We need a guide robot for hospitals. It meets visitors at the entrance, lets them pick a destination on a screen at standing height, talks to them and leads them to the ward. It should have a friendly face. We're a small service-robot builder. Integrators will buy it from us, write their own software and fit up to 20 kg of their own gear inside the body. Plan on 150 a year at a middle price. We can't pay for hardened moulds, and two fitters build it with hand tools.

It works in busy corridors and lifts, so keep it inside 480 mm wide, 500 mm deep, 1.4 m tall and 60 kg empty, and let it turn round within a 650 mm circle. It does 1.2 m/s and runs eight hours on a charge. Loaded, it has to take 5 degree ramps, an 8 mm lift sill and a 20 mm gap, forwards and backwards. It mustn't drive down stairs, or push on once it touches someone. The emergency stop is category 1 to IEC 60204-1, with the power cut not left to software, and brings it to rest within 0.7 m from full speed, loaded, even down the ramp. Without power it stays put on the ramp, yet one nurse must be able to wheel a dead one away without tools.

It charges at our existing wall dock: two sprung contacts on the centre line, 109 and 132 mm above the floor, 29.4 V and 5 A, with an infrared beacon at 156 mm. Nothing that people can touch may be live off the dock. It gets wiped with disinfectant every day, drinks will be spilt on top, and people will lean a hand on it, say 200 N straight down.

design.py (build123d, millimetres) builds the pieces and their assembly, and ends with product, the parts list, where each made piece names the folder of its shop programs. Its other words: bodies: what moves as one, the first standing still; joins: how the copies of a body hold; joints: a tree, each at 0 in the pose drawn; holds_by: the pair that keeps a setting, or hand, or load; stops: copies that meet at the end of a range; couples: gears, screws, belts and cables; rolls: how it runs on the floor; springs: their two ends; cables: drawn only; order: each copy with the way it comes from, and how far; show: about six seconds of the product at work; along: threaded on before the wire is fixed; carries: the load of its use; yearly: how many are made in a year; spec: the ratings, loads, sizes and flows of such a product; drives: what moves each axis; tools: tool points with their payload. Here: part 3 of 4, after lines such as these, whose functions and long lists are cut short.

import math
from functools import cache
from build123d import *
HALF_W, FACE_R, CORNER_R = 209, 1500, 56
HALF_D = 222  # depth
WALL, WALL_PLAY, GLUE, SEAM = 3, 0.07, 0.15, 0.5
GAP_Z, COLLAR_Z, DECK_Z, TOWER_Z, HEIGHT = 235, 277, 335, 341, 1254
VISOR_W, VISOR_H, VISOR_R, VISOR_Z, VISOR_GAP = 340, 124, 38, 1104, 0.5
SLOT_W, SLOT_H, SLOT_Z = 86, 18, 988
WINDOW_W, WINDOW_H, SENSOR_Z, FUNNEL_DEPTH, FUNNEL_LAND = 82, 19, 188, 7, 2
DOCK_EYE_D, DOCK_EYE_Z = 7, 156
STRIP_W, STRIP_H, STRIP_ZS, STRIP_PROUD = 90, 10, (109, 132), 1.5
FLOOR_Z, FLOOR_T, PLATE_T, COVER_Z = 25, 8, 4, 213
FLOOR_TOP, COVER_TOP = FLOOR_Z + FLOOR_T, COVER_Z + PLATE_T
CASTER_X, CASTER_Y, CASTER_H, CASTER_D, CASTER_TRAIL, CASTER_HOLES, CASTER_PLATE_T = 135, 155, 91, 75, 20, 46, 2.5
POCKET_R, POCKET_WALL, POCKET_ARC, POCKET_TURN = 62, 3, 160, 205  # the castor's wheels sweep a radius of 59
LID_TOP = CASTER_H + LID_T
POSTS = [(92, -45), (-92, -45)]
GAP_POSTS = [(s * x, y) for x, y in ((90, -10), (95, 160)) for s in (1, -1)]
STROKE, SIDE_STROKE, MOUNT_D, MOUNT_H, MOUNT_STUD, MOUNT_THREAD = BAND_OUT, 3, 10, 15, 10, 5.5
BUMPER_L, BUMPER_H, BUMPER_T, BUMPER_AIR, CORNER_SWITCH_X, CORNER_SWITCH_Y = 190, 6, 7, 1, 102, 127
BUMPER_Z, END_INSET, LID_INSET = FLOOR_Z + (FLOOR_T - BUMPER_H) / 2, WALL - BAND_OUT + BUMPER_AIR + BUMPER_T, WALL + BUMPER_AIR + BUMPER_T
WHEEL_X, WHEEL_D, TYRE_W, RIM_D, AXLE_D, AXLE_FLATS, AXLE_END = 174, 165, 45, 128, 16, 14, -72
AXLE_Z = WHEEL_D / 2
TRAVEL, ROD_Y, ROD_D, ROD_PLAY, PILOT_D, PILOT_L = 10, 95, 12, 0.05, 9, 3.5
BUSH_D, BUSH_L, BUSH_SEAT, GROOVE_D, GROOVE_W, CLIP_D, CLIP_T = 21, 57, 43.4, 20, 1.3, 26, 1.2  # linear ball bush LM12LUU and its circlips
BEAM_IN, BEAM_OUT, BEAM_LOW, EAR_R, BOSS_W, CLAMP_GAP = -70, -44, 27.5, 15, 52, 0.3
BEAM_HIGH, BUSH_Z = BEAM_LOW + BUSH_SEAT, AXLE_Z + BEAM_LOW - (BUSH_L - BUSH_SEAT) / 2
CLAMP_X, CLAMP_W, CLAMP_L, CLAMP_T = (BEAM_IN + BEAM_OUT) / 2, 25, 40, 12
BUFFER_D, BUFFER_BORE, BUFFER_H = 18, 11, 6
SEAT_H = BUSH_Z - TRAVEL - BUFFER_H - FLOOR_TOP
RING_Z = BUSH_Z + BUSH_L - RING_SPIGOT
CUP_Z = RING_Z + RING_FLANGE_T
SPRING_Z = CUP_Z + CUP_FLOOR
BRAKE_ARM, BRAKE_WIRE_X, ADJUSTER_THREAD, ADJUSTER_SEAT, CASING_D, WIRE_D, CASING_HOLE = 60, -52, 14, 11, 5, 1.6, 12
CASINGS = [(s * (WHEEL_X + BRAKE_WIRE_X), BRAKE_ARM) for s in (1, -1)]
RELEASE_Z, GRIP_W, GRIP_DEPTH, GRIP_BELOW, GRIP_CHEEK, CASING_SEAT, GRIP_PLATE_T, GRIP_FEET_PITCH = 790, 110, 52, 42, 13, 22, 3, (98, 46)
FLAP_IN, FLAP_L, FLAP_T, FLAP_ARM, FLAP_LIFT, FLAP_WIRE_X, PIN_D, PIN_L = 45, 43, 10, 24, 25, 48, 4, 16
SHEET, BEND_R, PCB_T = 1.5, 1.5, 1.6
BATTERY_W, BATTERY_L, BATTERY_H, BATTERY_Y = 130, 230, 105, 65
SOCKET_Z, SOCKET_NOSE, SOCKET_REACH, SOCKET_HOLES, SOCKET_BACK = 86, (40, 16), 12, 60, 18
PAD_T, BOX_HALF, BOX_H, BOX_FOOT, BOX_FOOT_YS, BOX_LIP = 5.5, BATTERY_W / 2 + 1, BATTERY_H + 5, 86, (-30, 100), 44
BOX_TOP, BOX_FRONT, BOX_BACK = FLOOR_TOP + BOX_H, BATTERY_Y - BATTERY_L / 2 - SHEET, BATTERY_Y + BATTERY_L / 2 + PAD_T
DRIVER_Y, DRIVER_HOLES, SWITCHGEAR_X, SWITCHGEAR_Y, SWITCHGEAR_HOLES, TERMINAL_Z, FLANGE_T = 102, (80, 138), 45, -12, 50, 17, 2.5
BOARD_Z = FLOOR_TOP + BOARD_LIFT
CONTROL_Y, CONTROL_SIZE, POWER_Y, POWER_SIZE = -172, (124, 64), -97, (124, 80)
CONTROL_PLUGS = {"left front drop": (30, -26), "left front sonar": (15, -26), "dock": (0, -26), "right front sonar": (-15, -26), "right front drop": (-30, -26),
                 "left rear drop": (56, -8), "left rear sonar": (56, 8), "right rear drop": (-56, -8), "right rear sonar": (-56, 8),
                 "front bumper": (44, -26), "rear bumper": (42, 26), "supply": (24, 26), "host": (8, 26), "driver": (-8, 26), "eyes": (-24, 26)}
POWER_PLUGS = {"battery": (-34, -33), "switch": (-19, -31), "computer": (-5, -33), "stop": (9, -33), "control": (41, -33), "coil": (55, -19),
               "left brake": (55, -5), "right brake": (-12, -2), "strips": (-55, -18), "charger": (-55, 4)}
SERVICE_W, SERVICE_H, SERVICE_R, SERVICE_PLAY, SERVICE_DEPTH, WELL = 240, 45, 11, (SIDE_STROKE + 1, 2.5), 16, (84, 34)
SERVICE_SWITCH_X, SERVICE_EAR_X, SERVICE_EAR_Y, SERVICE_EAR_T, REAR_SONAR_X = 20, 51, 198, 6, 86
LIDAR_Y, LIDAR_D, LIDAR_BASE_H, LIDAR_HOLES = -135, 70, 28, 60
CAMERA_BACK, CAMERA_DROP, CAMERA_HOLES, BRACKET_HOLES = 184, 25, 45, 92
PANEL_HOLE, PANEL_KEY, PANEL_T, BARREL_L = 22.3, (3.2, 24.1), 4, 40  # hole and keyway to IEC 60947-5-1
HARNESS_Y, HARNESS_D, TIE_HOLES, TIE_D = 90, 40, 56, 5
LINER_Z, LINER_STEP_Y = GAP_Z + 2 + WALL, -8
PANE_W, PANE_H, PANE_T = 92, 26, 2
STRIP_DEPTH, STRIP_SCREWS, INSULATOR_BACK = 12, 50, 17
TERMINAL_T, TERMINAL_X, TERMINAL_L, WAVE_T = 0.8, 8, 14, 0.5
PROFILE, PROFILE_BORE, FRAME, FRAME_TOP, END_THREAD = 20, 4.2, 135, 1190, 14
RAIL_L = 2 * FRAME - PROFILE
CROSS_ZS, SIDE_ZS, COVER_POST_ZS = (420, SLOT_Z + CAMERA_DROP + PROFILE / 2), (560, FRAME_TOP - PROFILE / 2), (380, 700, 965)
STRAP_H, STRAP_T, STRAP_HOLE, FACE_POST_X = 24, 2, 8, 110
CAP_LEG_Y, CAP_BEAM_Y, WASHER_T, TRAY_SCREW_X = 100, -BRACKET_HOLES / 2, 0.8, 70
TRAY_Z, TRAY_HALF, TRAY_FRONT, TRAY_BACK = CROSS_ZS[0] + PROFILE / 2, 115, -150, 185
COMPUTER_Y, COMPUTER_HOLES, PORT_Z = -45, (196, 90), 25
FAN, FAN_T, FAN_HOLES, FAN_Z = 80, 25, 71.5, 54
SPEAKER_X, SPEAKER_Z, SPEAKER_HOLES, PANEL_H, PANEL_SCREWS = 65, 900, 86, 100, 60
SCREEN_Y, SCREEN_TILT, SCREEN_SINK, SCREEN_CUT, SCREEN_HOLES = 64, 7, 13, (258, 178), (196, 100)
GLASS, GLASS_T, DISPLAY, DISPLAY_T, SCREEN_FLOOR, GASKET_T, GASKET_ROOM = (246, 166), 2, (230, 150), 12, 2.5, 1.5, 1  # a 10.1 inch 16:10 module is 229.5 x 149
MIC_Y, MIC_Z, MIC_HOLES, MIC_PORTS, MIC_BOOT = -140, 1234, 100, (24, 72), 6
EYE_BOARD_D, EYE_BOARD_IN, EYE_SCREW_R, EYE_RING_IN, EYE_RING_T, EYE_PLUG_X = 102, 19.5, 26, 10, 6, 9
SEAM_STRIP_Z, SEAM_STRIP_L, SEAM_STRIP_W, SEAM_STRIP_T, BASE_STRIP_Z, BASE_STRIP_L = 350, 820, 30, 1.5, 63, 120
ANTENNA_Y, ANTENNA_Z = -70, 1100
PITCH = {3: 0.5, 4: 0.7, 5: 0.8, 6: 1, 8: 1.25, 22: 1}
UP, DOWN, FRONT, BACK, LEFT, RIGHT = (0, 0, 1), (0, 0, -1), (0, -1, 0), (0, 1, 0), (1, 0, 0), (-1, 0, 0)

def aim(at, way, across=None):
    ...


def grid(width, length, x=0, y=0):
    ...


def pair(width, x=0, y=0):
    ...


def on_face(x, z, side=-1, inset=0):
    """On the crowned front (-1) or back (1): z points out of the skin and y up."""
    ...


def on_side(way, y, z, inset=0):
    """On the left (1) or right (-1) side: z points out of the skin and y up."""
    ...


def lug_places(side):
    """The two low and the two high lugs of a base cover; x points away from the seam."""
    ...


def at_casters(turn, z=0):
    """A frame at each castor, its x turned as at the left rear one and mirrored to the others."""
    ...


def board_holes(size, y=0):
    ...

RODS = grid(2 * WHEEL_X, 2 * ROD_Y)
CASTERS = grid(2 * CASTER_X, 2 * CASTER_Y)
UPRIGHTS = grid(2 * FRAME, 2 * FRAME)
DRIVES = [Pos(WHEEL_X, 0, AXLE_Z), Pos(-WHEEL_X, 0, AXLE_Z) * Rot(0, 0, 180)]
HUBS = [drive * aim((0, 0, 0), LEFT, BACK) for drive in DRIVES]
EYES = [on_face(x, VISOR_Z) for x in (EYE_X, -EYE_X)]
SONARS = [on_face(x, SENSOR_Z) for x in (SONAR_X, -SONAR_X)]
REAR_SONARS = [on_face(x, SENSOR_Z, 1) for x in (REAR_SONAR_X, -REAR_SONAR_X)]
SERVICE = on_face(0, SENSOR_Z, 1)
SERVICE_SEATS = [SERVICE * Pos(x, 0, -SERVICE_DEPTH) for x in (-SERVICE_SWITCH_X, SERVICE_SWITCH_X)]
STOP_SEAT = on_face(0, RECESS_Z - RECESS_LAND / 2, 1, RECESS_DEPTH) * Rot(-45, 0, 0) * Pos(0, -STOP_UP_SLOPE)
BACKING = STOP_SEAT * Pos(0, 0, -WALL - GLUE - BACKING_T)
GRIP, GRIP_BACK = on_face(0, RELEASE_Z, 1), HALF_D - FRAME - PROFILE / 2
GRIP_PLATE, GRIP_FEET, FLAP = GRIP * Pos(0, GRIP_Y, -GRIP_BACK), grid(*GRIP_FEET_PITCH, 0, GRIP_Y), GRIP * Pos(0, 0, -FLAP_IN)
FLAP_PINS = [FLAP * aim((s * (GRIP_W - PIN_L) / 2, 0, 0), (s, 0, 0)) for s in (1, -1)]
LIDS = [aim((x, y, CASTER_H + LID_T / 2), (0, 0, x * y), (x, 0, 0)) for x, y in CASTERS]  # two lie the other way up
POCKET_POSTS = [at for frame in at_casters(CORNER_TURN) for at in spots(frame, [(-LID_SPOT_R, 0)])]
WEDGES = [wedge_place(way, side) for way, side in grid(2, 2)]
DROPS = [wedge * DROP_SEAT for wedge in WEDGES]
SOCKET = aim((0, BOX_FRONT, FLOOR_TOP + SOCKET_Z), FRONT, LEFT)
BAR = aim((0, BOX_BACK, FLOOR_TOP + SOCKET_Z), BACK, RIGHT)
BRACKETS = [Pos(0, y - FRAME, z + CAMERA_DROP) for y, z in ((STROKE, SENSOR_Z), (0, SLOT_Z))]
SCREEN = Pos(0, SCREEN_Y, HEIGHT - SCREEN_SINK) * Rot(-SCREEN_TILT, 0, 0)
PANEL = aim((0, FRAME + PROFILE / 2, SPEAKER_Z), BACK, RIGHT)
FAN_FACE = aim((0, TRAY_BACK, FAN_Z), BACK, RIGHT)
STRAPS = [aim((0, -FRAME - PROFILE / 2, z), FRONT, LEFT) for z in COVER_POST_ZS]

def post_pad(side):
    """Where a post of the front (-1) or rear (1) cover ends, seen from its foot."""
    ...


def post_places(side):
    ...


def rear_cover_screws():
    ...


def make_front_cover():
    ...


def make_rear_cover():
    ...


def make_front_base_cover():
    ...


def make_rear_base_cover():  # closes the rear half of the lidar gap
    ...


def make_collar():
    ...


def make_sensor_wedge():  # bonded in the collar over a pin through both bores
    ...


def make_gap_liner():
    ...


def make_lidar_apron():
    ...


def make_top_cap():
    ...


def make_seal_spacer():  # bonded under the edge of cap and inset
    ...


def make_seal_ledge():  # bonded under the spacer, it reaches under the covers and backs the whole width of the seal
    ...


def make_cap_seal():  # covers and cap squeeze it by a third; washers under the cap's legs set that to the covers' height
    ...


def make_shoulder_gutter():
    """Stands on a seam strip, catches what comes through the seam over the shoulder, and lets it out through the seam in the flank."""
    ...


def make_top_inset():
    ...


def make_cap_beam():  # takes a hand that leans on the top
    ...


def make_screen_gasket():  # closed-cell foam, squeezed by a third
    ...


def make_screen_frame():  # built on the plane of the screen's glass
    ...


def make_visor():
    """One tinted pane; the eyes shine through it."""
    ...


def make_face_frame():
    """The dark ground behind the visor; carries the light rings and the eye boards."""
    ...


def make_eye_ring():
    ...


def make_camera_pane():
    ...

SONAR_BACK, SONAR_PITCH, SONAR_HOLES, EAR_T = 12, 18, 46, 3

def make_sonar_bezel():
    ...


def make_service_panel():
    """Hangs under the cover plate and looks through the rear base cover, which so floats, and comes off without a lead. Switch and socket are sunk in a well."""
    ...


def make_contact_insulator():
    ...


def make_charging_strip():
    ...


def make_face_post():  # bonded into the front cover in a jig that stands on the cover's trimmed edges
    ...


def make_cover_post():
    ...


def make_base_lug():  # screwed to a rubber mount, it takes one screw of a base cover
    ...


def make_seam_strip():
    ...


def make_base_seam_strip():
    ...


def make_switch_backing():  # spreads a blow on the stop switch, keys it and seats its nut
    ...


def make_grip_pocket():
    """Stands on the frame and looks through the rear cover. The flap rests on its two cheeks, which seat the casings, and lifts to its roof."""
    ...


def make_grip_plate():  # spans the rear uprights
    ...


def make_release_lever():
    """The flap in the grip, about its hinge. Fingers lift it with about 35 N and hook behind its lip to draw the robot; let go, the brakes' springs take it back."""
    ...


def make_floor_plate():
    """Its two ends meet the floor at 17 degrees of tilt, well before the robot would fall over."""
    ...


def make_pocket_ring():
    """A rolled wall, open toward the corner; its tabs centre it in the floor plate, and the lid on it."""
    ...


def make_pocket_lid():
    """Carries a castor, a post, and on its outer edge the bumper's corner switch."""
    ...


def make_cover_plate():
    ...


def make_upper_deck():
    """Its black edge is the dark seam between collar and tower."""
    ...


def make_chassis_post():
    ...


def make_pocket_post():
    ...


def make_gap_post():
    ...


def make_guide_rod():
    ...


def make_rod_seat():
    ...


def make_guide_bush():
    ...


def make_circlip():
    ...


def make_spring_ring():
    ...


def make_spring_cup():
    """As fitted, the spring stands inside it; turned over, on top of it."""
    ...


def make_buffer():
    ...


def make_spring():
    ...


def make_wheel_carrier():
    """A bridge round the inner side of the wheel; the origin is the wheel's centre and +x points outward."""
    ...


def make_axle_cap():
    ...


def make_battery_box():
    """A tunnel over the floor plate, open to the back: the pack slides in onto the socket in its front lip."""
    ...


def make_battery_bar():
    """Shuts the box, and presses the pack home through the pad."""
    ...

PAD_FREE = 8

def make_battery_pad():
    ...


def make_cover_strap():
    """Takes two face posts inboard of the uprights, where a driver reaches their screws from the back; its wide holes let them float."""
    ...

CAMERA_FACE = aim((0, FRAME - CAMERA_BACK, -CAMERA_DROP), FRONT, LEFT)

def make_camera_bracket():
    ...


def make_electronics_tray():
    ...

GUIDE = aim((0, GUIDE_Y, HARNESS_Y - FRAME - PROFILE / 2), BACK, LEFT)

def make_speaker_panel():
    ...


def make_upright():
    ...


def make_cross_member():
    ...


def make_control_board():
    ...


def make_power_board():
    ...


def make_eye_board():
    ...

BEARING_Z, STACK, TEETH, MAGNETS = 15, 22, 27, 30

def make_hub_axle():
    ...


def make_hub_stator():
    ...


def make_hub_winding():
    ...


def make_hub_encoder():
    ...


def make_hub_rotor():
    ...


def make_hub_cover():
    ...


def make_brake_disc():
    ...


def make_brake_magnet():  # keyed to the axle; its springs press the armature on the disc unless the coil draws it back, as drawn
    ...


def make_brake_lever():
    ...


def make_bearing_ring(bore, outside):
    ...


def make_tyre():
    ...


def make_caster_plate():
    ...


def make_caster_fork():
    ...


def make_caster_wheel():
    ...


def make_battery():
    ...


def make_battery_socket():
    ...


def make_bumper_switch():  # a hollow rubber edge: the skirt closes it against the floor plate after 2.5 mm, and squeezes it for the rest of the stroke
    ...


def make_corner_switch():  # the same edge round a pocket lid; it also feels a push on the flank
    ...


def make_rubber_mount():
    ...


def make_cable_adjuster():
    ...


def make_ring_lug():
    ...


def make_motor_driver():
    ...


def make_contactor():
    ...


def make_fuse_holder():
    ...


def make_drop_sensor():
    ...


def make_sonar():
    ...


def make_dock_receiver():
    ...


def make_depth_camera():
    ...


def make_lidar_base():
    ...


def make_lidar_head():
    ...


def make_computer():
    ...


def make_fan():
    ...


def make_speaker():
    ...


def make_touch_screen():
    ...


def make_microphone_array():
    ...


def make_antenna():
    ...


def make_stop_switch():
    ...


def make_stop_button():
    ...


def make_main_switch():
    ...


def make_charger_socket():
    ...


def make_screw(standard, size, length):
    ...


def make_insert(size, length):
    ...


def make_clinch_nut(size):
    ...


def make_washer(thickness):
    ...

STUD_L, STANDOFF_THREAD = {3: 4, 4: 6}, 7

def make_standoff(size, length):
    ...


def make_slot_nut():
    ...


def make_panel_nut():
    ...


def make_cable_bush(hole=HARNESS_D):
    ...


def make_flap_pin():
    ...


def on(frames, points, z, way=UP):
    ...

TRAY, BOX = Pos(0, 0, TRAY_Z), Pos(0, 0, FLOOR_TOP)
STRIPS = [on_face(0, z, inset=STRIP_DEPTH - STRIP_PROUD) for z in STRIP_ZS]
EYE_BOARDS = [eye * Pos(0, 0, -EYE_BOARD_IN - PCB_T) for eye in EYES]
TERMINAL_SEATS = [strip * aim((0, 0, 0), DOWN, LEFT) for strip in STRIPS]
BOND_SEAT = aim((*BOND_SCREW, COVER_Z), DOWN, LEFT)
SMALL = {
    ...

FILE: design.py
    "rear post inserts": ("Insert M5", on(post_places(1), [(0, 0)], 0, DOWN)),
    "rear pad inserts": ("Insert M4", [place * post_pad(1) for place in post_places(1)]),
    "front posts": ("Flange screw M5x10", on(post_places(-1), [(0, 0)], -STRAP_T, DOWN)),
    "rear posts": ("Flange screw M5x30", on(post_places(1), [(0, 0)], -PROFILE, DOWN)),
    "rear cover": ("Flange screw M4x10", rear_cover_screws()),
    "bond lug": ("Ring lug", [BOND_SEAT]),
    "bond": ("Screw M4x6", on([BOND_SEAT], [(0, 0)], TERMINAL_T)),
}
FLANGE_SCREWS = {(4, 10): 1.4, (4, 25): 2.6, (5, 10): 2.5, (5, 25): 4.4, (5, 30): 5, (6, 16): 5, (6, 20): 5.7}  # grams each
SCREWS = {
    **{f"Screw M{size}x{length}": ("ISO7380", size, length) for size, lengths in ((3, (6, 8)), (4, (6, 12, 16, 30)), (5, (8, 16)), (6, (16, 20))) for length in lengths},
    **{f"Flange screw M{size}x{length}": ("ISO7380-2", size, length) for size, length in FLANGE_SCREWS},
    "Black screw M4x8": ("ISO7380", 4, 8), "Cap screw M5x20": ("ISO4762", 5, 20), "Cap screw M8x16": ("ISO4762", 8, 16),
    "Tapping screw 2.9x9.5": ("TAPPING", 2.9, 9.5), "Tapping screw 4.2x13": ("TAPPING", 4.2, 13),
}


def placed(piece, shape=None):
    return [place * (shape or make_screw(*SCREWS[piece])) for name, places in SMALL.values() if name == piece for place in places]


if __name__ == "__main__":
    assembly = Compound(children=[
        Location() * make_front_cover(),  # Front cover-1
        Location() * make_rear_cover(),  # Rear cover-1
        Location() * make_front_base_cover(),  # Front base cover-1
        Location() * make_rear_base_cover(),  # Rear base cover-1
        Location() * make_collar(),  # Collar-1
        Location() * make_gap_liner(),  # Gap liner-1
        Location((0, 0, LINER_Z - WALL)) * make_lidar_apron(),  # Lidar apron-1
        Location() * make_top_cap(),  # Top cap-1
        Location() * make_top_inset(),  # Top inset-1
        Location() * make_cap_beam(),  # Cap beam-1
        Location() * make_seal_spacer(),  # Seal spacer-1
        Location() * make_seal_ledge(),  # Seal ledge-1
        Location() * make_cap_seal(),  # Cap seal-1
        *[Rot(0, 0, turn) * make_shoulder_gutter() for turn in (0, 180)],  # Shoulder gutter
        SCREEN * make_screen_frame(),  # Screen frame-1
        SCREEN * Pos(0, 0, -GLASS_T - GASKET_ROOM) * make_screen_gasket(),  # Screen gasket-1
        Location() * make_visor(),  # Visor-1
        Location() * make_face_frame(),  # Face frame-1
        *[eye * Pos(0, 0, -EYE_RING_IN) * make_eye_ring() for eye in EYES],  # Eye ring
        on_face(0, SENSOR_Z, inset=FUNNEL_DEPTH + WALL + GLUE + PANE_T) * make_camera_pane(),  # Camera pane-1
        on_face(0, SLOT_Z, inset=WALL + 0.75 + PANE_T) * make_camera_pane(),  # Camera pane-2
        *[place * make_sonar_bezel() for place in SONARS],  # Sonar bezel
        on_face(0, sum(STRIP_ZS) / 2) * make_contact_insulator(),  # Contact insulator-1
        *[place * make_charging_strip() for place in STRIPS],  # Charging strip
        SERVICE * make_service_panel(),  # Service panel-1
        *[place * make_face_post() for place in post_places(-1)],  # Face post
        *[place * make_cover_post() for place in post_places(1)],  # Cover post
        *[place * make_cover_strap() for place in STRAPS],  # Cover strap
        *[place * make_base_lug() for place in lug_places(-1) + lug_places(1)],  # Base lug
        *[Rot(0, 0, turn) * Pos(HALF_W - WALL - GLUE, 0, SEAM_STRIP_Z) * make_seam_strip() for turn in (0, 180)],  # Seam strip
        *[Rot(0, 0, turn) * Pos(HALF_W - WALL - GLUE, 0, BASE_STRIP_Z) * make_base_seam_strip() for turn in (0, 180)],  # Base seam strip
        BACKING * make_switch_backing(),  # Switch backing-1
        GRIP_PLATE * make_grip_plate(),  # Grip plate-1
        GRIP * make_grip_pocket(),  # Grip pocket-1
        FLAP * make_release_lever(),  # Release lever-1
        *[place * make_flap_pin() for place in FLAP_PINS],  # Flap pin
        *[place * make_sensor_wedge() for place in WEDGES],  # Sensor wedge
        Location((0, 0, FLOOR_Z)) * make_floor_plate(),  # Floor plate-1
        *[place * make_pocket_ring() for place in at_casters(POCKET_TURN, FLOOR_TOP)],  # Pocket ring
        *[place * make_pocket_lid() for place in LIDS],  # Pocket lid
        *[Location((x, y, LID_TOP)) * make_pocket_post() for x, y in POCKET_POSTS],  # Pocket post
        *[Location((x, y, FLOOR_TOP)) * make_chassis_post() for x, y in POSTS],  # Chassis post
        Location((0, 0, COVER_Z)) * make_cover_plate(),  # Cover plate-1
        *[Location((x, y, COVER_TOP)) * make_gap_post() for x, y in GAP_POSTS],  # Gap post
        Location((0, 0, DECK_Z)) * make_upper_deck(),  # Upper deck-1
        *[Location((x, y, FLOOR_TOP - PILOT_L)) * make_guide_rod() for x, y in RODS],  # Guide rod
        *[Location((x, y, FLOOR_TOP)) * make_rod_seat() for x, y in RODS],  # Rod seat
        *[Location((x, y, z)) * make_buffer() for z in (FLOOR_TOP + SEAT_H, COVER_Z - BUFFER_H) for x, y in RODS],  # Buffer
        *[Location((x, y, BUSH_Z)) * make_guide_bush() for x, y in RODS],  # Guide bush
        *[Location((x, y, AXLE_Z + z)) * make_circlip() for x, y in RODS for z in (BEAM_LOW - CLIP_T, BEAM_HIGH)],  # Circlip
        *[Location((x, y, RING_Z)) * make_spring_ring() for x, y in RODS],  # Spring ring
        *[Location((x, y, CUP_Z)) * make_spring_cup() for x, y in RODS],  # Spring cup
        *[Location((x, y, SPRING_Z)) * make_spring() for x, y in RODS],  # Spring
        *[drive * make_wheel_carrier() for drive in DRIVES],  # Wheel carrier
        *[drive * Pos(0, 0, -AXLE_FLATS / 2 - CLAMP_T) * make_axle_cap() for drive in DRIVES],  # Axle cap
        *[hub * make_hub_axle() for hub in HUBS],  # Hub axle
        *[hub * make_hub_stator() for hub in HUBS],  # Hub stator
        *[hub * make_hub_winding() for hub in HUBS],  # Hub winding
        *[hub * make_hub_encoder() for hub in HUBS],  # Hub encoder
        *[hub * make_hub_rotor() for hub in HUBS],  # Hub rotor
        *[hub * Rot(turn, 0, 0) * make_hub_cover() for hub in HUBS for turn in (0, 180)],  # Hub cover
        *[hub * Rot(turn, 0, 0) * Pos(0, 0, BEARING_Z) * make_bearing_ring(17, 22.8) for hub in HUBS for turn in (0, 180)],  # Hub bearing inner ring
        *[hub * Rot(turn, 0, 0) * Pos(0, 0, BEARING_Z) * make_bearing_ring(22.9, 35) for hub in HUBS for turn in (0, 180)],  # Hub bearing outer ring
        *[hub * make_brake_disc() for hub in HUBS],  # Brake disc
        *[hub * make_brake_magnet() for hub in HUBS],  # Brake magnet
        *[hub * Rot(0, 0, turn) * make_brake_lever() for hub, turn in zip(HUBS, (0, 180))],  # Brake lever
        *[Location((x, y, AXLE_Z + BEAM_HIGH)) * make_cable_adjuster() for x, y in CASINGS],  # Cable adjuster
        *[hub * make_tyre() for hub in HUBS],  # Tyre
        *[Location((x, y, 0)) * make_caster_plate() for x, y in CASTERS],  # Caster plate
        *[Location((x, y, 0)) * make_caster_fork() for x, y in CASTERS],  # Caster fork
        *[aim((x, y + CASTER_TRAIL, CASTER_D / 2), LEFT) * make_caster_wheel() for x, y in CASTERS],  # Caster wheel
        Location((0, BATTERY_Y, FLOOR_TOP)) * make_battery(),  # Battery-1
        BOX * make_battery_box(),  # Battery box-1
        SOCKET * make_battery_socket(),  # Battery socket-1
        BAR * make_battery_bar(),  # Battery bar-1
        BAR * Pos(0, 0, -PAD_FREE) * make_battery_pad(),  # Battery pad-1
        Location((0, DRIVER_Y, BOX_TOP)) * make_motor_driver(),  # Motor driver-1
        Location((-SWITCHGEAR_X, SWITCHGEAR_Y, BOX_TOP), (0, 0, 180)) * make_contactor(),  # Contactor-1
        Location((SWITCHGEAR_X, SWITCHGEAR_Y, BOX_TOP), (0, 0, 180)) * make_fuse_holder(),  # Fuse holder-1
        Location((0, CONTROL_Y, BOARD_Z)) * make_control_board(),  # Control board-1
        Location((0, POWER_Y, BOARD_Z)) * make_power_board(),  # Power board-1
        *[place * make_eye_board() for place in EYE_BOARDS],  # Eye board
        *[place * make_drop_sensor() for place in DROPS],  # Drop sensor
        *[place * make_sonar() for place in SONARS + REAR_SONARS],  # Sonar
        *[Location((0, 0, BUMPER_Z), (0, 0, turn)) * make_bumper_switch() for turn in (180, 0)],  # Bumper switch
        *[place * make_corner_switch() for place in LIDS],  # Corner switch
        on_face(0, DOCK_EYE_Z) * make_dock_receiver(),  # Dock receiver-1
        *[place * make_camera_bracket() for place in BRACKETS],  # Camera bracket
        *[place * CAMERA_FACE * make_depth_camera() for place in BRACKETS],  # Depth camera
        Location((0, LIDAR_Y, COVER_TOP)) * make_lidar_base(),  # Lidar base-1
        Location((0, LIDAR_Y, COVER_TOP)) * make_lidar_head(),  # Lidar head-1
        *[Location((x, y, TOWER_Z)) * make_upright() for x, y in UPRIGHTS],  # Upright
        *[aim((-RAIL_L / 2, y, z), LEFT, BACK) * make_cross_member() for z in CROSS_ZS for y in (FRAME, -FRAME)],  # Cross member
        *[aim((x, -RAIL_L / 2, z), BACK, RIGHT) * make_cross_member() for z in SIDE_ZS for x in (FRAME, -FRAME)],  # Cross member
        TRAY * make_electronics_tray(),  # Electronics tray-1
        Location((0, COMPUTER_Y, TRAY_Z + SHEET)) * make_computer(),  # Computer-1
        TRAY * FAN_FACE * make_fan(),  # Fan-1
        PANEL * make_speaker_panel(),  # Speaker panel-1
        *[PANEL * Pos(x, y, SHEET) * make_speaker() for x, y in pair(2 * SPEAKER_X)],  # Speaker
        SCREEN * make_touch_screen(),  # Touch screen-1
        Location((0, MIC_Y, MIC_Z)) * make_microphone_array(),  # Microphone array-1
        *[on_side(way, ANTENNA_Y, ANTENNA_Z, WALL + GLUE) * make_antenna() for way in (1, -1)],  # Antenna
        SERVICE_SEATS[0] * make_main_switch(),  # Main switch-1
        SERVICE_SEATS[1] * make_charger_socket(),  # Charger socket-1
        STOP_SEAT * make_stop_switch(),  # Stop switch-1
        STOP_SEAT * make_stop_button(),  # Stop button-1
        *[place * make_panel_nut() for place in [seat * Pos(0, 0, -PANEL_T) for seat in SERVICE_SEATS] + [BACKING]],  # Panel nut
        *[Location((0, HARNESS_Y, z)) * make_cable_bush() for z in (COVER_TOP, TOWER_Z, TRAY_Z + SHEET)],  # Cable bush
        PANEL * GUIDE * make_cable_bush(),  # Cable bush-4
        *[Location((x, y, COVER_TOP)) * make_cable_bush(CASING_HOLE) for x, y in CASINGS],  # Casing bush
        *placed("Rubber mount", make_rubber_mount()),  # Rubber mount
        *placed("Slot nut", make_slot_nut()),  # Slot nut
        *placed("Washer M4", make_washer(WASHER_T)),  # Washer M4
        *placed("Wave washer M4", make_washer(WAVE_T)),  # Wave washer M4
        *placed("Ring lug", make_ring_lug()),  # Ring lug
        *placed("Insert M4", make_insert(4, 6)),  # Insert M4
        *placed("Insert M5", make_insert(5, 8)),  # Insert M5
        *placed("Clinch nut M4", make_clinch_nut(4)),  # Clinch nut M4
        *placed("Clinch nut M5", make_clinch_nut(5)),  # Clinch nut M5
        *placed("Standoff M3x10", make_standoff(3, 10)),  # Standoff M3x10
        *placed("Standoff M4x20", make_standoff(4, 20)),  # Standoff M4x20
        *placed("Standoff M4x35", make_standoff(4, 35)),  # Standoff M4x35
        *placed("Standoff M4x55", make_standoff(4, 55)),  # Standoff M4x55
        *placed("Screw M3x6"),  # Screw M3x6
        *placed("Screw M3x8"),  # Screw M3x8
        *placed("Screw M4x6"),  # Screw M4x6
        *placed("Flange screw M4x10"),  # Flange screw M4x10
        *placed("Screw M4x12"),  # Screw M4x12
        *placed("Screw M4x16"),  # Screw M4x16
        *placed("Flange screw M4x25"),  # Flange screw M4x25
        *placed("Screw M4x30"),  # Screw M4x30
        *placed("Screw M5x8"),  # Screw M5x8
        *placed("Screw M5x16"),  # Screw M5x16
        *placed("Flange screw M5x10"),  # Flange screw M5x10
        *placed("Flange screw M5x25"),  # Flange screw M5x25
        *placed("Flange screw M5x30"),  # Flange screw M5x30
        *placed("Screw M6x16"),  # Screw M6x16
        *placed("Screw M6x20"),  # Screw M6x20
        *placed("Black screw M4x8"),  # Black screw M4x8
        *placed("Flange screw M6x16"),  # Flange screw M6x16
        *placed("Flange screw M6x20"),  # Flange screw M6x20
        *placed("Cap screw M5x20"),  # Cap screw M5x20
        *placed("Cap screw M8x16"),  # Cap screw M8x16
        *placed("Tapping screw 2.9x9.5"),  # Tapping screw 2.9x9.5
        *placed("Tapping screw 4.2x13"),  # Tapping screw 4.2x13
    ])


# The product

def made(piece, material, finish, **more):
    return {piece: {"folder": piece.lower().replace(" ", "_"), "material": material, "finish": finish, **more}}


def bought(piece, name, finish, grams, **more):
    return {piece: {"bought": name, "finish": finish, "grams": grams, **more}}


def thread(size, start, end, male=False, at=(0, 0)):
    return {"male": male, "d": size, "pitch": PITCH[size], "from": [*at, start], "to": [*at, end]}


def copies(piece, *numbers):
    return [f"{piece}-{n}" for n in numbers]


def small(row):
    """The names of the copies in a row of SMALL."""
    piece, places = SMALL[row]
    before = sum(len(p) for name, p in list(SMALL.values())[:list(SMALL).index(row)] if name == piece)
    return copies(piece, *range(before + 1, before + len(places) + 1))


def way_of(place):
    return [round(v, 5) + 0 for v in Plane(place).z_dir]


def put(names, way=UP, travel=60):
    return {"put": [names] if isinstance(names, str) else list(names), "from": list(way), "travel": travel}


def drive_in(*rows, travel=None):
    """A step for each direction in which the small parts of these rows go in."""
    steps = []
    for row in rows:
        piece, ways = SMALL[row][0], {}
        for name, place in zip(small(row), SMALL[row][1]):
            ways.setdefault(tuple(way_of(place)), []).append(name)
        steps += [put(names, way, travel or (SCREWS[piece][2] + 3 if piece in SCREWS else 12)) for way, names in ways.items()]
    return steps


def group(name, steps, way=UP, travel=60, **more):
    return [{"group": name, "steps": steps}, {**put("@" + name, way, travel), **more}]


def pressed(row, *hosts):
    names = small(row)
    return [[name, hosts[k * len(hosts) // len(names)], "press"] for k, name in enumerate(names)]


def cable(d, colour, *points, first=("chassis",)):
    """A cable through the corners given, bent at four diameters; first names the bodies of its first points."""
    corners = [Vector(p.position if isinstance(p, Location) else p) for p in points]
    legs = [b - a for a, b in zip(corners, corners[1:])]
    through = [(corners[0], legs[0])]
    for k, (a, b) in enumerate(zip(legs, legs[1:])):
        room = [leg.length * (0.98 if end else 0.49) for leg, end in ((a, k == 0), (b, k == len(legs) - 2))]
        cut = min(4 * d * math.tan(math.radians(a.get_angle(b)) / 2) + 1, *room)
        through += [(corners[k + 1] - a.normalized() * cut, a), (corners[k + 1] + b.normalized() * cut, b)]
    through.append((corners[-1], legs[-1]))
    bodies = [*first, *["chassis"] * len(through)]
    return {"d": d, "finish": f"{colour} plastic", "through": [[body, [round(v, 2) for v in at], [round(v, 3) for v in way.normalized()]] for body, (at, way) in zip(bodies, through)]}


def socket(name, *heights, x=0):
    """Points above a board's connector, from the board up."""
    middle, y = CONTROL_PLUGS.get(name) or POWER_PLUGS[name]
    y += CONTROL_Y if name in CONTROL_PLUGS else POWER_Y
    return [(middle + x, y, z) for z in (BOARD_Z + PCB_T, *heights)]


def riser(x, y, *heights):
    """Points in one lane of the tower harness."""
    return [(x, HARNESS_Y + y, z) for z in heights]


EARTH = board_holes(POWER_SIZE, POWER_Y)[-1]
PORT, TERMINALS = TRAY_Z + SHEET + PORT_Z, BOX_TOP + TERMINAL_Z
PORT_Y, PACK_Y, PACK_Z, STUD_Y, SWITCH_Y = COMPUTER_Y + 69, BOX_FRONT - SOCKET_BACK, FLOOR_TOP + SOCKET_Z, SWITCHGEAR_Y - 24, HALF_D - SERVICE_DEPTH - BARREL_L
SIDES, CORNERS = ("left", "right"), ("left rear", "left front", "right rear", "right front")

LANE_X, BUMPER_TOP = BOX_HALF + 6, BUMPER_Z + BUMPER_H


def to_computer(x, y, port):
    return [*riser(x, y, PORT), (port, PORT_Y + 22, PORT), (port, PORT_Y, PORT)]


def from_computer(port, x, y, top):
    return [(port, PORT_Y, PORT), (port, 60, PORT), (port, 60, 620), *riser(x, y, 780, top)]


def motor_cables(side, s):
    """Phases, encoder and brake: out of the hollow axle, and through a slack bend that follows the suspension."""
    axle, carrier, z = s * (WHEEL_X - 12), [f"{side} carrier"] * 3, AXLE_Z
    return [cable(5.5, "black", (axle, 2.5, z - 0.5), (s * 79, 2.5, z - 0.5), (s * 79, 80, 60), (s * 79, 80, TERMINALS), (s * 48.5, 80, TERMINALS), first=carrier),
            cable(4, "grey", (axle, -3, z - 1), (s * 85, -3, z - 1), (s * 86, -3, 42), (s * 86, 100, 42), (s * 86, 100, TERMINALS), (s * 48.5, 100, TERMINALS), first=carrier),
            cable(3, "orange", (axle, -1, z + 3.3), (s * 88, -1, z + 3.3), (s * 84, -1, 122), (s * 79, -35, 122), (s * 76, -55, 80), *socket(f"{side} brake", 80)[::-1], first=carrier)]


def brake_cable(k, side):
    """Casing and wire. The casing rides up and down with the carrier, through the bush in the cover plate, and has its slack in the tower."""
    (x, y), seat = CASINGS[k], lambda rise: FLAP * Pos(math.copysign(FLAP_WIRE_X, -CASINGS[k][0]), rise, FLAP_ARM)
    point = lambda body, at: [body, [round(v, 2) for v in at], list(UP)]
    casing = [point(f"{side} carrier", (x, y, AXLE_Z + BEAM_HIGH + ADJUSTER_SEAT)), point(f"{side} carrier", (x, y, TRAY_Z + 30)),
              point("chassis", seat(-GRIP_BELOW - 30).position), point("chassis", seat(-CASING_SEAT).position)]
    return [{"d": CASING_D, "finish": "black plastic", "through": casing},
            {"d": WIRE_D, "finish": "steel", "through": [point(f"{side} brake lever", (x, y, AXLE_Z)), *casing, point("release lever", seat(-1).position)]}]


def sensor_leads(k, side, s):
    """The sonars and drop sensors of one side."""
    drop = lambda n: [DROPS[2 * k + n] * Pos(0, 0, z) for z in (12, 32)]
    top = drop(0)[1].position.Z
    return [cable(3, "grey", SONARS[k] * Pos(0, 0, -SONAR_BACK - 12), SONARS[k] * Pos(0, 0, -50), (s * 175, -155, SENSOR_Z), (s * 175, -155, 150), (s * 15, -158, 150), *socket(f"{side} front sonar", 90)[::-1]),
            cable(2.5, "grey", *drop(1), (s * 40, 40, top), *riser(s * 14.5, 0, top, 201), (s * 42, 50, 201), (s * 44, -105, 201), (s * 44, -105, 122), (s * 44, -160, 122), *socket(f"{side} front drop", 122)[::-1]),
            cable(3, "grey", REAR_SONARS[k] * Pos(0, 0, -SONAR_BACK - 12), REAR_SONARS[k] * Pos(0, 0, -48), (s * 83, 171, 122), (s * LANE_X, 120, 116), (s * LANE_X, 40, 102), (s * LANE_X, -100, 102), (s * 64, -140, 102),
                  *socket(f"{side} rear sonar", 102)[::-1]),
            cable(2.5, "grey", *drop(0), (s * 110, 135, top), *riser(s * 7, 13, top, 201), (s * LANE_X, 103, 201), (s * LANE_X, -80, 201), (s * LANE_X, -80, 107), (s * 64, -140, 107), *socket(f"{side} rear drop", 107)[::-1])]


def bumper_leads(side):
    """The three switches of the front (-1) or rear (1) bumper in a row: left corner, end, right corner."""
    flank = on_side(1, side * (CORNER_SWITCH_Y + 3), LID_TOP, LID_INSET - BUMPER_T / 2).position
    lanes = [(150, -135, 108), (80, -172, 108), *socket("front bumper", 108)[::-1]] if side < 0 else [(150, 140, 108), (LANE_X + 8, 140, 108), (LANE_X, 40, 97), (LANE_X, -70, 97), (48, -100, 97), *socket("rear bumper", 97)[::-1]]
    link = lambda s: [on_face(s * (CORNER_SWITCH_X + 3), z, side, LID_INSET - BUMPER_T / 2) for z in (LID_TOP, 108)] + \
                     [on_face(s * 80, z, side, LID_INSET + 1) for z in (108, 70)] + [on_face(s * 80, z, side, END_INSET - BUMPER_T / 2) for z in (50, BUMPER_TOP)]
    return [cable(2, "grey", flank, flank + Vector(0, 0, 108 - LID_TOP), *lanes), cable(2, "grey", *link(1)), cable(2, "grey", *link(-1))]


def eye_leads(colour, s):
    """One pole from the control board to the left eye, and on to the right one. The red one, 12 V, is on pin 1 of every plug."""
    run = [*socket("eyes", 186), (-20, HARNESS_Y + 11, 186), *riser(0, 11, 186, VISOR_Z - 20 - 2 * s), (0, 40, VISOR_Z - 20 - 2 * s)]
    plug = lambda eye, x, z, y=0: EYE_BOARDS[eye] * Pos(x + s, y, z)
    return [cable(1.6, colour, *[(x - s, y + s, z) for x, y, z in run], plug(0, EYE_PLUG_X, -45), plug(0, EYE_PLUG_X, 0)),
            cable(1.6, colour, plug(0, -EYE_PLUG_X, 0), plug(0, -EYE_PLUG_X, -24, 2 * s), plug(1, EYE_PLUG_X, -24, 2 * s), plug(1, EYE_PLUG_X, 0))]


# Rails: battery 25.2 V, its blind-mate socket, 30 A fuse. Drive rail 25.2 V, 30 A: contactor to the dual driver, 15 A peak to each hub motor,
#   whose Hall sensors, encoder and thermistor return to the driver by the grey lead; in use the driver brakes electrically.
# Logic rail 25.2 V, 3.5 A, through a 7.5 A fuse on the power board and the main switch: computer (2 A), contactor coil, both brakes (0.44 A each), and the
#   converters for 12 V, 1 A (eyes, control board, gate driver) and 5 V, 1 A (sonars, drop sensors, dock receiver). Switched off, it drops the contactor.
# Charging, 29.4 V, 5 A: the strips and the charger socket each feed the pack through an ideal diode and a 7.5 A fuse, on the battery's side of the main switch.
#   So a flat or switched-off robot charges, and the strips are dead off the dock, which is sensed ahead of the diode.
# The computer feeds and reads the lidar and its motor, both cameras, screen, microphones, speakers, antennas and fan, and talks to the control board,
#   which commands the driver over RS485.
# Stop button, stop category 1: its second channel is wired to the driver's quick-stop input, which brakes at 2 m/s2, and to the controller. Its first feeds
#   a relay that drops a second later and cuts the contactor's coil and both brake coils, with no software between. From 1.2 m/s the robot stands in 0.45 m,
#   or 0.6 m loaded and down 7 degrees; on the brakes' springs alone in 0.55 m and 1.05 m. They hold 145 N, 1.7 times what that slope asks.
#   The flap in the grip lifts them by hand, with or without a battery, for as long as it is held.
# Stairs: the base camera sees the floor from 0.35 to 2 m ahead, and the robot slows to 0.3 m/s where it sees none, and in reverse. The four drop sensors
#   are the last guard at that speed, which needs 75 mm. Two sonars look back.
# Bumper: each end has three switches in one loop, which ends in 8k2, so the control board tells a touch from a broken lead. Within 0.3 m of anything
#   that lidar, cameras or sonars see, the robot creeps at 0.08 m/s, from which it stops inside the stroke.
# The chassis is tied to battery minus at one screw of the power board, and a lead carries that on to a lug, screwed to a bare seat under the anodised cover plate.
# The five leads of the front base cover have loops that let it stand 260 mm off while they are plugged in.
CABLES = [
    cable(5, "red", (14, PACK_Y, PACK_Z), (14, -95, PACK_Z), (56, -95, TERMINALS + 4), (56, STUD_Y, TERMINALS + 4)),  # battery to fuse
    cable(5, "red", (34, STUD_Y, TERMINALS + 9), (34, -62, TERMINALS + 9), (-34, -62, TERMINALS + 9), (-34, STUD_Y, TERMINALS + 9)),  # fuse to contactor
    cable(5, "red", *[(x, y, TERMINALS + 3) for x, y in ((-56, STUD_Y), (-56, -58), (0, -58), (0, DRIVER_Y - 68))]),  # the contactor's second stud to driver
    cable(5, "black", (16, DRIVER_Y - 68, TERMINALS), (16, -45, TERMINALS), (-14, -95, TERMINALS), (-14, -95, PACK_Z), (-14, PACK_Y, PACK_Z)),  # driver to battery
    cable(4, "red", (-34, STUD_Y, TERMINALS - 2), (-34, -112, TERMINALS - 2), *socket("battery", 130, x=-2.5)[::-1]),  # logic feed and charging lead
    cable(4, "black", (-21, PACK_Y, PACK_Z - 6), (-27, POWER_Y - 33, PACK_Z - 6), *socket("battery", 80, x=2.5)[::-1]),  # their return
    cable(5, "black", (SERVICE_SWITCH_X, SWITCH_Y, SENSOR_Z), (SERVICE_SWITCH_X, 140, SENSOR_Z), (26, 110, SENSOR_Z), (26, 20, SENSOR_Z), (20, -20, 180), (20, -80, 180), (20, -80, 100), *socket("switch", 100)[::-1]),
    cable(4, "black", (-SERVICE_SWITCH_X, SWITCH_Y, SENSOR_Z), (-SERVICE_SWITCH_X, 145, SENSOR_Z), (-LANE_X, 135, 184), (-LANE_X, 110, 134), (-LANE_X, 40, 114), (-LANE_X, -55, 114), *socket("charger", 90)[::-1]),
    cable(3, "orange", *socket("coil", 138), (-24, -116, 138), (-6, SWITCHGEAR_Y, TERMINALS), (24 - SWITCHGEAR_X, SWITCHGEAR_Y, TERMINALS)),  # two cores to the coil's plug in the contactor's side
    cable(2.5, "green", (*EARTH, BOARD_Z + PCB_T + 1.6), (*EARTH, 150), *[BOND_SEAT * Pos(TERMINAL_X, 0, TERMINAL_L + z) for z in (15, 0)]),  # chassis bond
    *motor_cables("left", 1), *motor_cables("right", -1), *brake_cable(0, "left"), *brake_cable(1, "right"),
    cable(3.5, "grey", *socket("supply", 76), *socket("control", 76)[::-1]),
    cable(3, "blue", *socket("driver", 150), (0, -128, 150), (-5, -90, 150), (-7, 0, 150), (-10, 18, TERMINALS), (-10, DRIVER_Y - 68, TERMINALS)),
    *[cable(3, colour, seat * Pos(TERMINAL_X, 0, TERMINAL_L), (TERMINAL_X, -178, z), (-170, -176, z + 6), (-170, -146, z + 6), (k - 48, -146, z + 6), (-55, POWER_Y - 18 + k, z - 24), (-55, POWER_Y - 18 + k, BOARD_Z + PCB_T))
      for colour, seat, z, k in zip(("black", "red"), TERMINAL_SEATS, STRIP_ZS, (-2, 2))],
    *sensor_leads(0, "left", 1), *sensor_leads(1, "right", -1),
    *bumper_leads(-1), *bumper_leads(1),
    cable(2.5, "grey", on_face(0, DOCK_EYE_Z, inset=INSULATOR_BACK + 7), (0, -146, DOCK_EYE_Z), (0, -146, 62), (0, -168, 62), (0, -168, 144), (0, -190, 144), *socket("dock", 90)[::-1]),
    cable(4, "black", (0, LIDAR_Y + LIDAR_D / 2 + 6, COVER_TOP + 8), *riser(0, -10, COVER_TOP + 8), *to_computer(0, -10, 0)),
    cable(4, "black", (0, STROKE + 10 - CAMERA_BACK, SENSOR_Z), (0, -150, SENSOR_Z), (-9, -100, SENSOR_Z), *riser(-9, -5, SENSOR_Z), *to_computer(-9, -5, -12)),
    cable(4, "blue", *socket("host", SENSOR_Z), *riser(9, -5, SENSOR_Z), *to_computer(9, -5, 14)),
    cable(4.5, "red", *socket("computer", 180), *riser(-9, 5, 180), *to_computer(-9, 5, -28)),
    cable(4, "yellow", *socket("stop", 180), *riser(9, 5, 180, 992), (105, 100, 992), (105, 154, 992), (0, 154, 992), *[STOP_SEAT * Pos(0, 0, -BARREL_L - z) for z in (16, 0)]),
    *eye_leads("red", 1), *eye_leads("black", -1),
    cable(5, "black", *from_computer(54, 9, -5, 1060), SCREEN * Pos(0, 0, -60), SCREEN * Pos(0, 0, -DISPLAY_T - 6)),
    cable(4, "black", *from_computer(30, 0, -10, SLOT_Z), (0, 10 - CAMERA_BACK, SLOT_Z)),
    cable(3, "black", *from_computer(-54, -9, -5, 1150), (0, MIC_Y, 1190), (0, MIC_Y, MIC_Z - PCB_T - 5)),
    *[cable(3, "white", *from_computer(s * 42, x, y, SPEAKER_Z + 102), (s * SPEAKER_X, 168, SPEAKER_Z + 102), (s * SPEAKER_X, 168, SPEAKER_Z + 35)) for s, x, y in ((1, 0, -3), (-1, -9, 5))],
    *[cable(1.8, "black", *from_computer(s * 66, s * 13, 0, ANTENNA_Z - 40), on_side(s, ANTENNA_Y, ANTENNA_Z, 30), on_side(s, ANTENNA_Y, ANTENNA_Z, WALL + GLUE + 4)) for s in (1, -1)],
    cable(2.5, "black", (78, PORT_Y, PORT), (78, 150, PORT), (62, 170, PORT + 20), (62, TRAY_BACK + 13, PORT + 20), (FAN / 2, TRAY_BACK + 13, PORT + 20)),
]

WHITE, BLACK, STEEL, SHEET_STEEL, ALLOY = "#f1f1ef plastic", "black plastic", "mild steel S235", "galvanised steel DX51D", "aluminium 6061-T6"
HUB_MOTOR = "6.5 inch hub servo motor 24 V 150 W with 4096-line encoder, thermistor and spring-applied brake 6 Nm 24 V 10 W with hand release"
CASTER = "twin-wheel swivel castor 75 mm, polyurethane tread, 600 N"
LIDAR = "2D lidar 360 degrees 25 m 5 V 2 W with its motor"
STOP = "latching emergency stop switch 22 mm, two closed contacts 24 V 3 A"
EDGE_SWITCH = "self-adhesive safety edge switch 7 x 6, 24 V 30 mA, with a lead at each end"


def hub_fixed(k):
    return [f"Hub {part}-{k + 1}" for part in ("axle", "stator", "winding", "encoder")] + [f"Brake magnet-{k + 1}", *copies("Hub bearing inner ring", 2 * k + 1, 2 * k + 2)]


def hub_turning(k):
    return [f"Hub rotor-{k + 1}", f"Tyre-{k + 1}", f"Brake disc-{k + 1}", *copies("Hub cover", 2 * k + 1, 2 * k + 2), *copies("Hub bearing outer ring", 2 * k + 1, 2 * k + 2)]


def camera_steps(n, where):
    return [put(f"Camera bracket-{n}"), *drive_in(f"{where} bracket nuts"), put(f"Depth camera-{n}", FRONT, 15), *drive_in(f"{where} camera")]


def lug_steps(high):
    """Rubber mounts into their plate, and a lug on each."""
    row, way = ("high", DOWN) if high else ("low", UP)
    lugs = [(k, place) for k, place in enumerate(SMALL["lug inserts"][1]) if (k % 4 > 1) == high]
    return [*drive_in(f"{row} mounts"), *[step for k, place in lugs for step in group(f"lug {k + 1}", [put(f"Base lug-{k + 1}"), put(small("lug inserts")[k], way_of(place), 12)], way, 20)],
            *drive_in(f"{row} lugs")]


FOUR, SIX = range(1, 5), range(1, 7)
product = {
    "name": "Hospital guide robot",
    "yearly": 150,
    "pieces": {
        **{k: v for piece in ("Front cover", "Rear cover", "Front base cover", "Rear base cover", "Collar", "Top cap", "Seal spacer", "Seal ledge", "Seam strip", "Base seam strip", "Face post", "Cover post", "Base lug")
           for k, v in made(piece, "ABS", WHITE).items()},
        **made("Gap liner", "ABS", BLACK), **made("Lidar apron", "ABS", BLACK), **made("Visor", "PC", "#3a44cc clear plastic"), **made("Face frame", "PA12", "#06062e paint"),
        **made("Eye ring", "acrylic", "#d6e8ff plastic"), **{k: v for piece in ("Top inset", "Screen frame") for k, v in made(piece, "PA12", "#16161e paint").items()},
        **made("Camera pane", "acrylic", "#0c0c14 clear plastic"),  # black to the eye, clear to the cameras' infrared
        **{k: v for piece in ("Cap beam", "Shoulder gutter", "Switch backing", "Grip pocket", "Sensor wedge", "Sonar bezel", "Contact insulator", "Service panel")
           for k, v in made(piece, "PA12", BLACK).items()}, **made("Release lever", "PA12", "blue plastic"),
        **made("Charging strip", "brass C360", "gold"),
        **{k: v for piece in ("Floor plate", "Pocket ring", "Pocket lid") for k, v in made(piece, STEEL, "dark grey paint").items()},
        **{k: v for piece in ("Chassis post", "Pocket post", "Gap post", "Rod seat") for k, v in made(piece, "free-cutting steel 11SMnPb30", "zinc steel").items()},
        **made("Cover plate", ALLOY, "aluminium"), **made("Upper deck", ALLOY, "black anodised aluminium"), **made("Wheel carrier", ALLOY, "aluminium"),
        **made("Axle cap", ALLOY, "aluminium"), **made("Grip plate", ALLOY, "aluminium"), **made("Guide rod", "hardened shaft steel", "steel"),
        **made("Spring ring", "acetal (POM)", "white plastic"), **made("Spring cup", "acetal (POM)", "white plastic"),
        **made("Buffer", "rubber NR", "black rubber"), **made("Spring", "spring steel", "blackened steel"),
        **{k: v for piece in ("Battery box", "Battery bar", "Cover strap", "Camera bracket", "Electronics tray", "Speaker panel") for k, v in made(piece, SHEET_STEEL, "zinc steel").items()},
        **made("Battery pad", "foam", "dark grey foam"), **made("Screen gasket", "foam", "black foam"),
        **made("Upright", "aluminium 6063-T6", "aluminium"), **made("Cross member", "aluminium 6063-T6", "aluminium"),
        **{k: v for piece in ("Control board", "Power board", "Eye board") for k, v in made(piece, "FR4", "green plastic").items()},
        **bought("Hub axle", HUB_MOTOR, "steel", 140), **bought("Hub stator", HUB_MOTOR, "dark grey steel", 850), **bought("Hub winding", HUB_MOTOR, "copper", 480),
        **bought("Hub encoder", HUB_MOTOR, "green plastic", 10), **bought("Hub rotor", HUB_MOTOR, "blackened steel", 840), **bought("Hub cover", HUB_MOTOR, "aluminium", 150),
        **bought("Hub bearing inner ring", HUB_MOTOR, "steel", 12), **bought("Hub bearing outer ring", HUB_MOTOR, "steel", 27), **bought("Tyre", HUB_MOTOR, "dark grey rubber", 450, material="rubber"),
        **bought("Brake magnet", HUB_MOTOR, "zinc steel", 620), **bought("Brake disc", HUB_MOTOR, "dark grey steel", 70), **bought("Brake lever", HUB_MOTOR, "zinc steel", 35),
        **bought("Cable adjuster", "Bowden cable adjuster M6 with lock nut", "zinc steel", 7, material="steel", threads=[thread(6, 0, -10, True)]), "Flap pin": {"bought": f"ISO2338 {PIN_D}x{PIN_L}"},
        **bought("Rubber mount", "rubber bobbin mount 10 x 15, M4 male and female, 45 Shore A", "black rubber", 4, material="rubber",
                 threads=[thread(4, 0, -MOUNT_STUD, True), thread(4, MOUNT_H, MOUNT_H - MOUNT_THREAD)]),
        **bought("Guide bush", "linear ball bush LM12LUU, sealed", "steel", 80, material="steel"), **bought("Circlip", "circlip for a 21 mm shaft to DIN 471", "blackened steel", 1.4, material="spring steel", flexible=True),
        **bought("Caster plate", CASTER, "zinc steel", 110), **bought("Caster fork", CASTER, "zinc steel", 150), **bought("Caster wheel", CASTER, "grey plastic", 150),
        **bought("Battery", "slide-in lithium-ion battery pack 25.2 V 30 Ah with handle, protection board and thermistor", "blue plastic", 5000),
        **bought("Battery socket", "blind-mate battery connector 50 A with floating contacts", BLACK, 35),
        **bought("Motor driver", "dual hub servo motor driver 24 V 15 A a channel, RS485", "black paint", 430),
        **bought("Contactor", "DC contactor 50 A, coil 24 V 3 W", BLACK, 160), **bought("Fuse holder", "fuse holder with 30 A 32 V fuse", BLACK, 50),
        **bought("Drop sensor", "infrared time-of-flight drop sensor, range 600 mm, 5 V 0.1 W", BLACK, 8), **bought("Sonar", "ultrasonic range sensor 5 V 0.1 W", BLACK, 14),
        **bought("Dock receiver", "infrared docking sensor 5 V 0.05 W", BLACK, 3),
        **bought("Bumper switch", f"{EDGE_SWITCH}, 190 mm", "yellow rubber", 9, material="rubber"), **bought("Corner switch", f"{EDGE_SWITCH}, 155 mm", "yellow rubber", 7, material="rubber"),
        **bought("Depth camera", "depth camera 5 V 2 W, USB", "dark grey paint", 75, threads=[thread(3, 0, 6, at=at) for at in pair(CAMERA_HOLES)]),
        **bought("Lidar base", LIDAR, BLACK, 120, threads=[thread(3, 0, PLATE_T, at=at) for at in grid(LIDAR_HOLES, LIDAR_HOLES)]), **bought("Lidar head", LIDAR, BLACK, 70),
        **bought("Computer", "navigation computer 24 V 25 W in a finned case, with Wi-Fi and audio amplifier", "dark grey paint", 1500),
        **bought("Fan", "fan 80 mm 12 V 1.5 W", BLACK, 80), **bought("Speaker", "boxed speaker 8 ohm 10 W", BLACK, 190),
        **bought("Touch screen", "touch screen 10.1 inch 1280 x 800, 12 V 5 W, with cover glass", "#10141c plastic", 560, threads=[thread(3, -DISPLAY_T, 7 - DISPLAY_T, at=at) for at in grid(*SCREEN_HOLES)]),
        **bought("Microphone array", "microphone array 5 V 0.5 W, USB, with sealing boots and waterproof membranes", "green plastic", 15),
        **bought("Cap seal", "self-adhesive closed-cell foam strip 10 x 6 with a slip skin", "black foam", 10, material="foam"),
        **bought("Antenna", "adhesive Wi-Fi antenna", BLACK, 4),
        **bought("Main switch", "rotary switch 22 mm, 32 V 10 A, with blade terminals", BLACK, 30, threads=[thread(22, 0, -14, True)]),
        **bought("Charger socket", "panel socket 22 mm for a charger, 32 V 7 A", BLACK, 20, threads=[thread(22, 0, -14, True)]),
        **bought("Stop switch", STOP, "yellow plastic", 40, threads=[thread(22, 0, -14, True)]), **bought("Stop button", STOP, "red plastic", 12),
        **bought("Panel nut", "panel nut M22x1", BLACK, 2, threads=[thread(22, 0, -5)]), **bought("Cable bush", "nylon cable bush for a 40 mm hole", BLACK, 4, material="PA6"),
        **bought("Casing bush", "nylon cable bush for a 12 mm hole", BLACK, 1, material="PA6"),
        **bought("Slot nut", "T-slot nut M4 for a 6 mm slot", "zinc steel", 2.5, threads=[thread(4, -0.6, -5.1)]),
        **{f"Standoff M{size}x{length}": {"bought": f"hexagon standoff M{size}x{length}, male and female", "finish": "brass", "material": "brass",
                                          "threads": [thread(size, 0, -STUD_L[size], True), thread(size, length, length - STANDOFF_THREAD)]} for size, length in ((3, 10), (4, 20), (4, 35), (4, 55))},
        "Insert M4": {"bought": "INSERT M4x6"}, "Insert M5": {"bought": "INSERT M5x8"}, "Clinch nut M4": {"bought": "CLINCH M4"}, "Clinch nut M5": {"bought": "CLINCH M5"},
        "Washer M4": {"bought": "ISO7089 M4"}, "Wave washer M4": {"bought": "DIN137 M4"}, **bought("Ring lug", "crimp ring terminal M4, bent", "tin", 1, material="copper"),
        **{piece: {"bought": f"{standard} {'' if standard == 'TAPPING' else 'M'}{size}x{length}"} for piece, (standard, size, length) in SCREWS.items()},
        "Black screw M4x8": {"bought": "ISO7380 M4x8", "finish": "blackened steel"},
        **{f"Flange screw M{size}x{length}": {"bought": f"flanged button head screw M{size}x{length} to ISO 7380-2", "finish": "zinc steel", "grams": grams, "material": "steel",
                                              "threads": [thread(size, 0, -length, True)]} for (size, length), grams in FLANGE_SCREWS.items()},
    },
    "bodies": {
        "chassis": ["Floor plate-1"],
        **{f"{side} carrier": [f"Wheel carrier-{k + 1}", f"Axle cap-{k + 1}", *copies("Guide bush", 2 * k + 1, 2 * k + 2), *copies("Spring ring", 2 * k + 1, 2 * k + 2),
                               *copies("Spring cup", 2 * k + 1, 2 * k + 2), f"Cable adjuster-{k + 1}", *copies("Circlip", *range(4 * k + 1, 4 * k + 5)), *hub_fixed(k), *small(f"{side} clamp")] for k, side in enumerate(SIDES)},
        **{f"{side} wheel": hub_turning(k) for k, side in enumerate(SIDES)},
        **{f"{corner} {part}": [f"Caster {part}-{k + 1}"] for k, corner in enumerate(CORNERS) for part in ("fork", "wheel")},
        "lidar head": ["Lidar head-1"],
        "stop button": ["Stop button-1"],
        "release lever": ["Release lever-1"],
        **{f"{side} brake lever": [f"Brake lever-{k + 1}"] for k, side in enumerate(SIDES)},
    },
    "joins": [
        *[[f"Pocket ring-{n}", other, "weld"] for n in FOUR for other in ("Floor plate-1", f"Pocket lid-{n}")],  # MIG fillet welds
        *[[f"Rod seat-{n}", f"Guide rod-{n}", "glue"] for n in FOUR],  # retaining compound
        *[[f"Buffer-{n + k}", f"Guide rod-{n}", "press"] for n in FOUR for k in (0, 4)],
        *[[f"Guide bush-{n}", f"Spring ring-{n}", "press"] for n in FOUR],
        ["Battery pad-1", "Battery bar-1", "glue"], ["Screen gasket-1", "Screen frame-1", "glue"], ["Cap seal-1", "Seal ledge-1", "glue"],  # self-adhesive
        *[[f"Bumper switch-{n}", "Floor plate-1", "glue"] for n in (1, 2)], *[[f"Corner switch-{n}", f"Pocket lid-{n}", "glue"] for n in FOUR],
        *[[name, "Front cover-1", "glue"] for name in ("Face frame-1", "Camera pane-2", *copies("Face post", *SIX), *copies("Seam strip", 1, 2), *copies("Shoulder gutter", 1, 2), *copies("Antenna", 1, 2))],
        *[[name, "Face frame-1", "glue"] for name in ("Visor-1", *copies("Eye ring", 1, 2))],
        *[[name, "Front base cover-1", "glue"] for name in ("Camera pane-1", "Contact insulator-1", *copies("Sonar bezel", 1, 2), *copies("Base seam strip", 1, 2))],
        ["Dock receiver-1", "Contact insulator-1", "glue"], *[[name, "Top cap-1", "glue"] for name in ("Top inset-1", "Cap beam-1", "Screen frame-1", "Seal spacer-1")],
        *[[name, "Seal spacer-1", "glue"] for name in ("Top inset-1", "Seal ledge-1")], ["Switch backing-1", "Rear cover-1", "glue"], *[[f"Sensor wedge-{n}", "Collar-1", "glue"] for n in FOUR],
        *[[f"Flap pin-{n}", "Grip pocket-1", "glue"] for n in (1, 2)],
        *[[f"Cable bush-{n}", host, "press"] for n, host in zip(FOUR, ("Cover plate-1", "Upper deck-1", "Electronics tray-1", "Speaker panel-1"))],
        *[[f"Casing bush-{n}", "Cover plate-1", "press"] for n in (1, 2)], *pressed("service nuts", "Cover plate-1"),
        *pressed("box nuts", "Battery box-1"), *pressed("base bracket nuts", "Camera bracket-1"), *pressed("tower bracket nuts", "Camera bracket-2"),
        *pressed("tray nuts", "Electronics tray-1"), *pressed("panel nuts", "Speaker panel-1"),
        # The knurled inserts are melted in with a hot tip, not pressed cold
        *pressed("lug inserts", *copies("Base lug", *range(1, 9))),
        *pressed("cap inserts", "Screen frame-1", "Cap beam-1", "Top inset-1"), *pressed("front post inserts", *copies("Face post", *SIX)),
        *pressed("rear post inserts", *copies("Cover post", *SIX)), *pressed("rear pad inserts", *copies("Cover post", *SIX)),
    ],
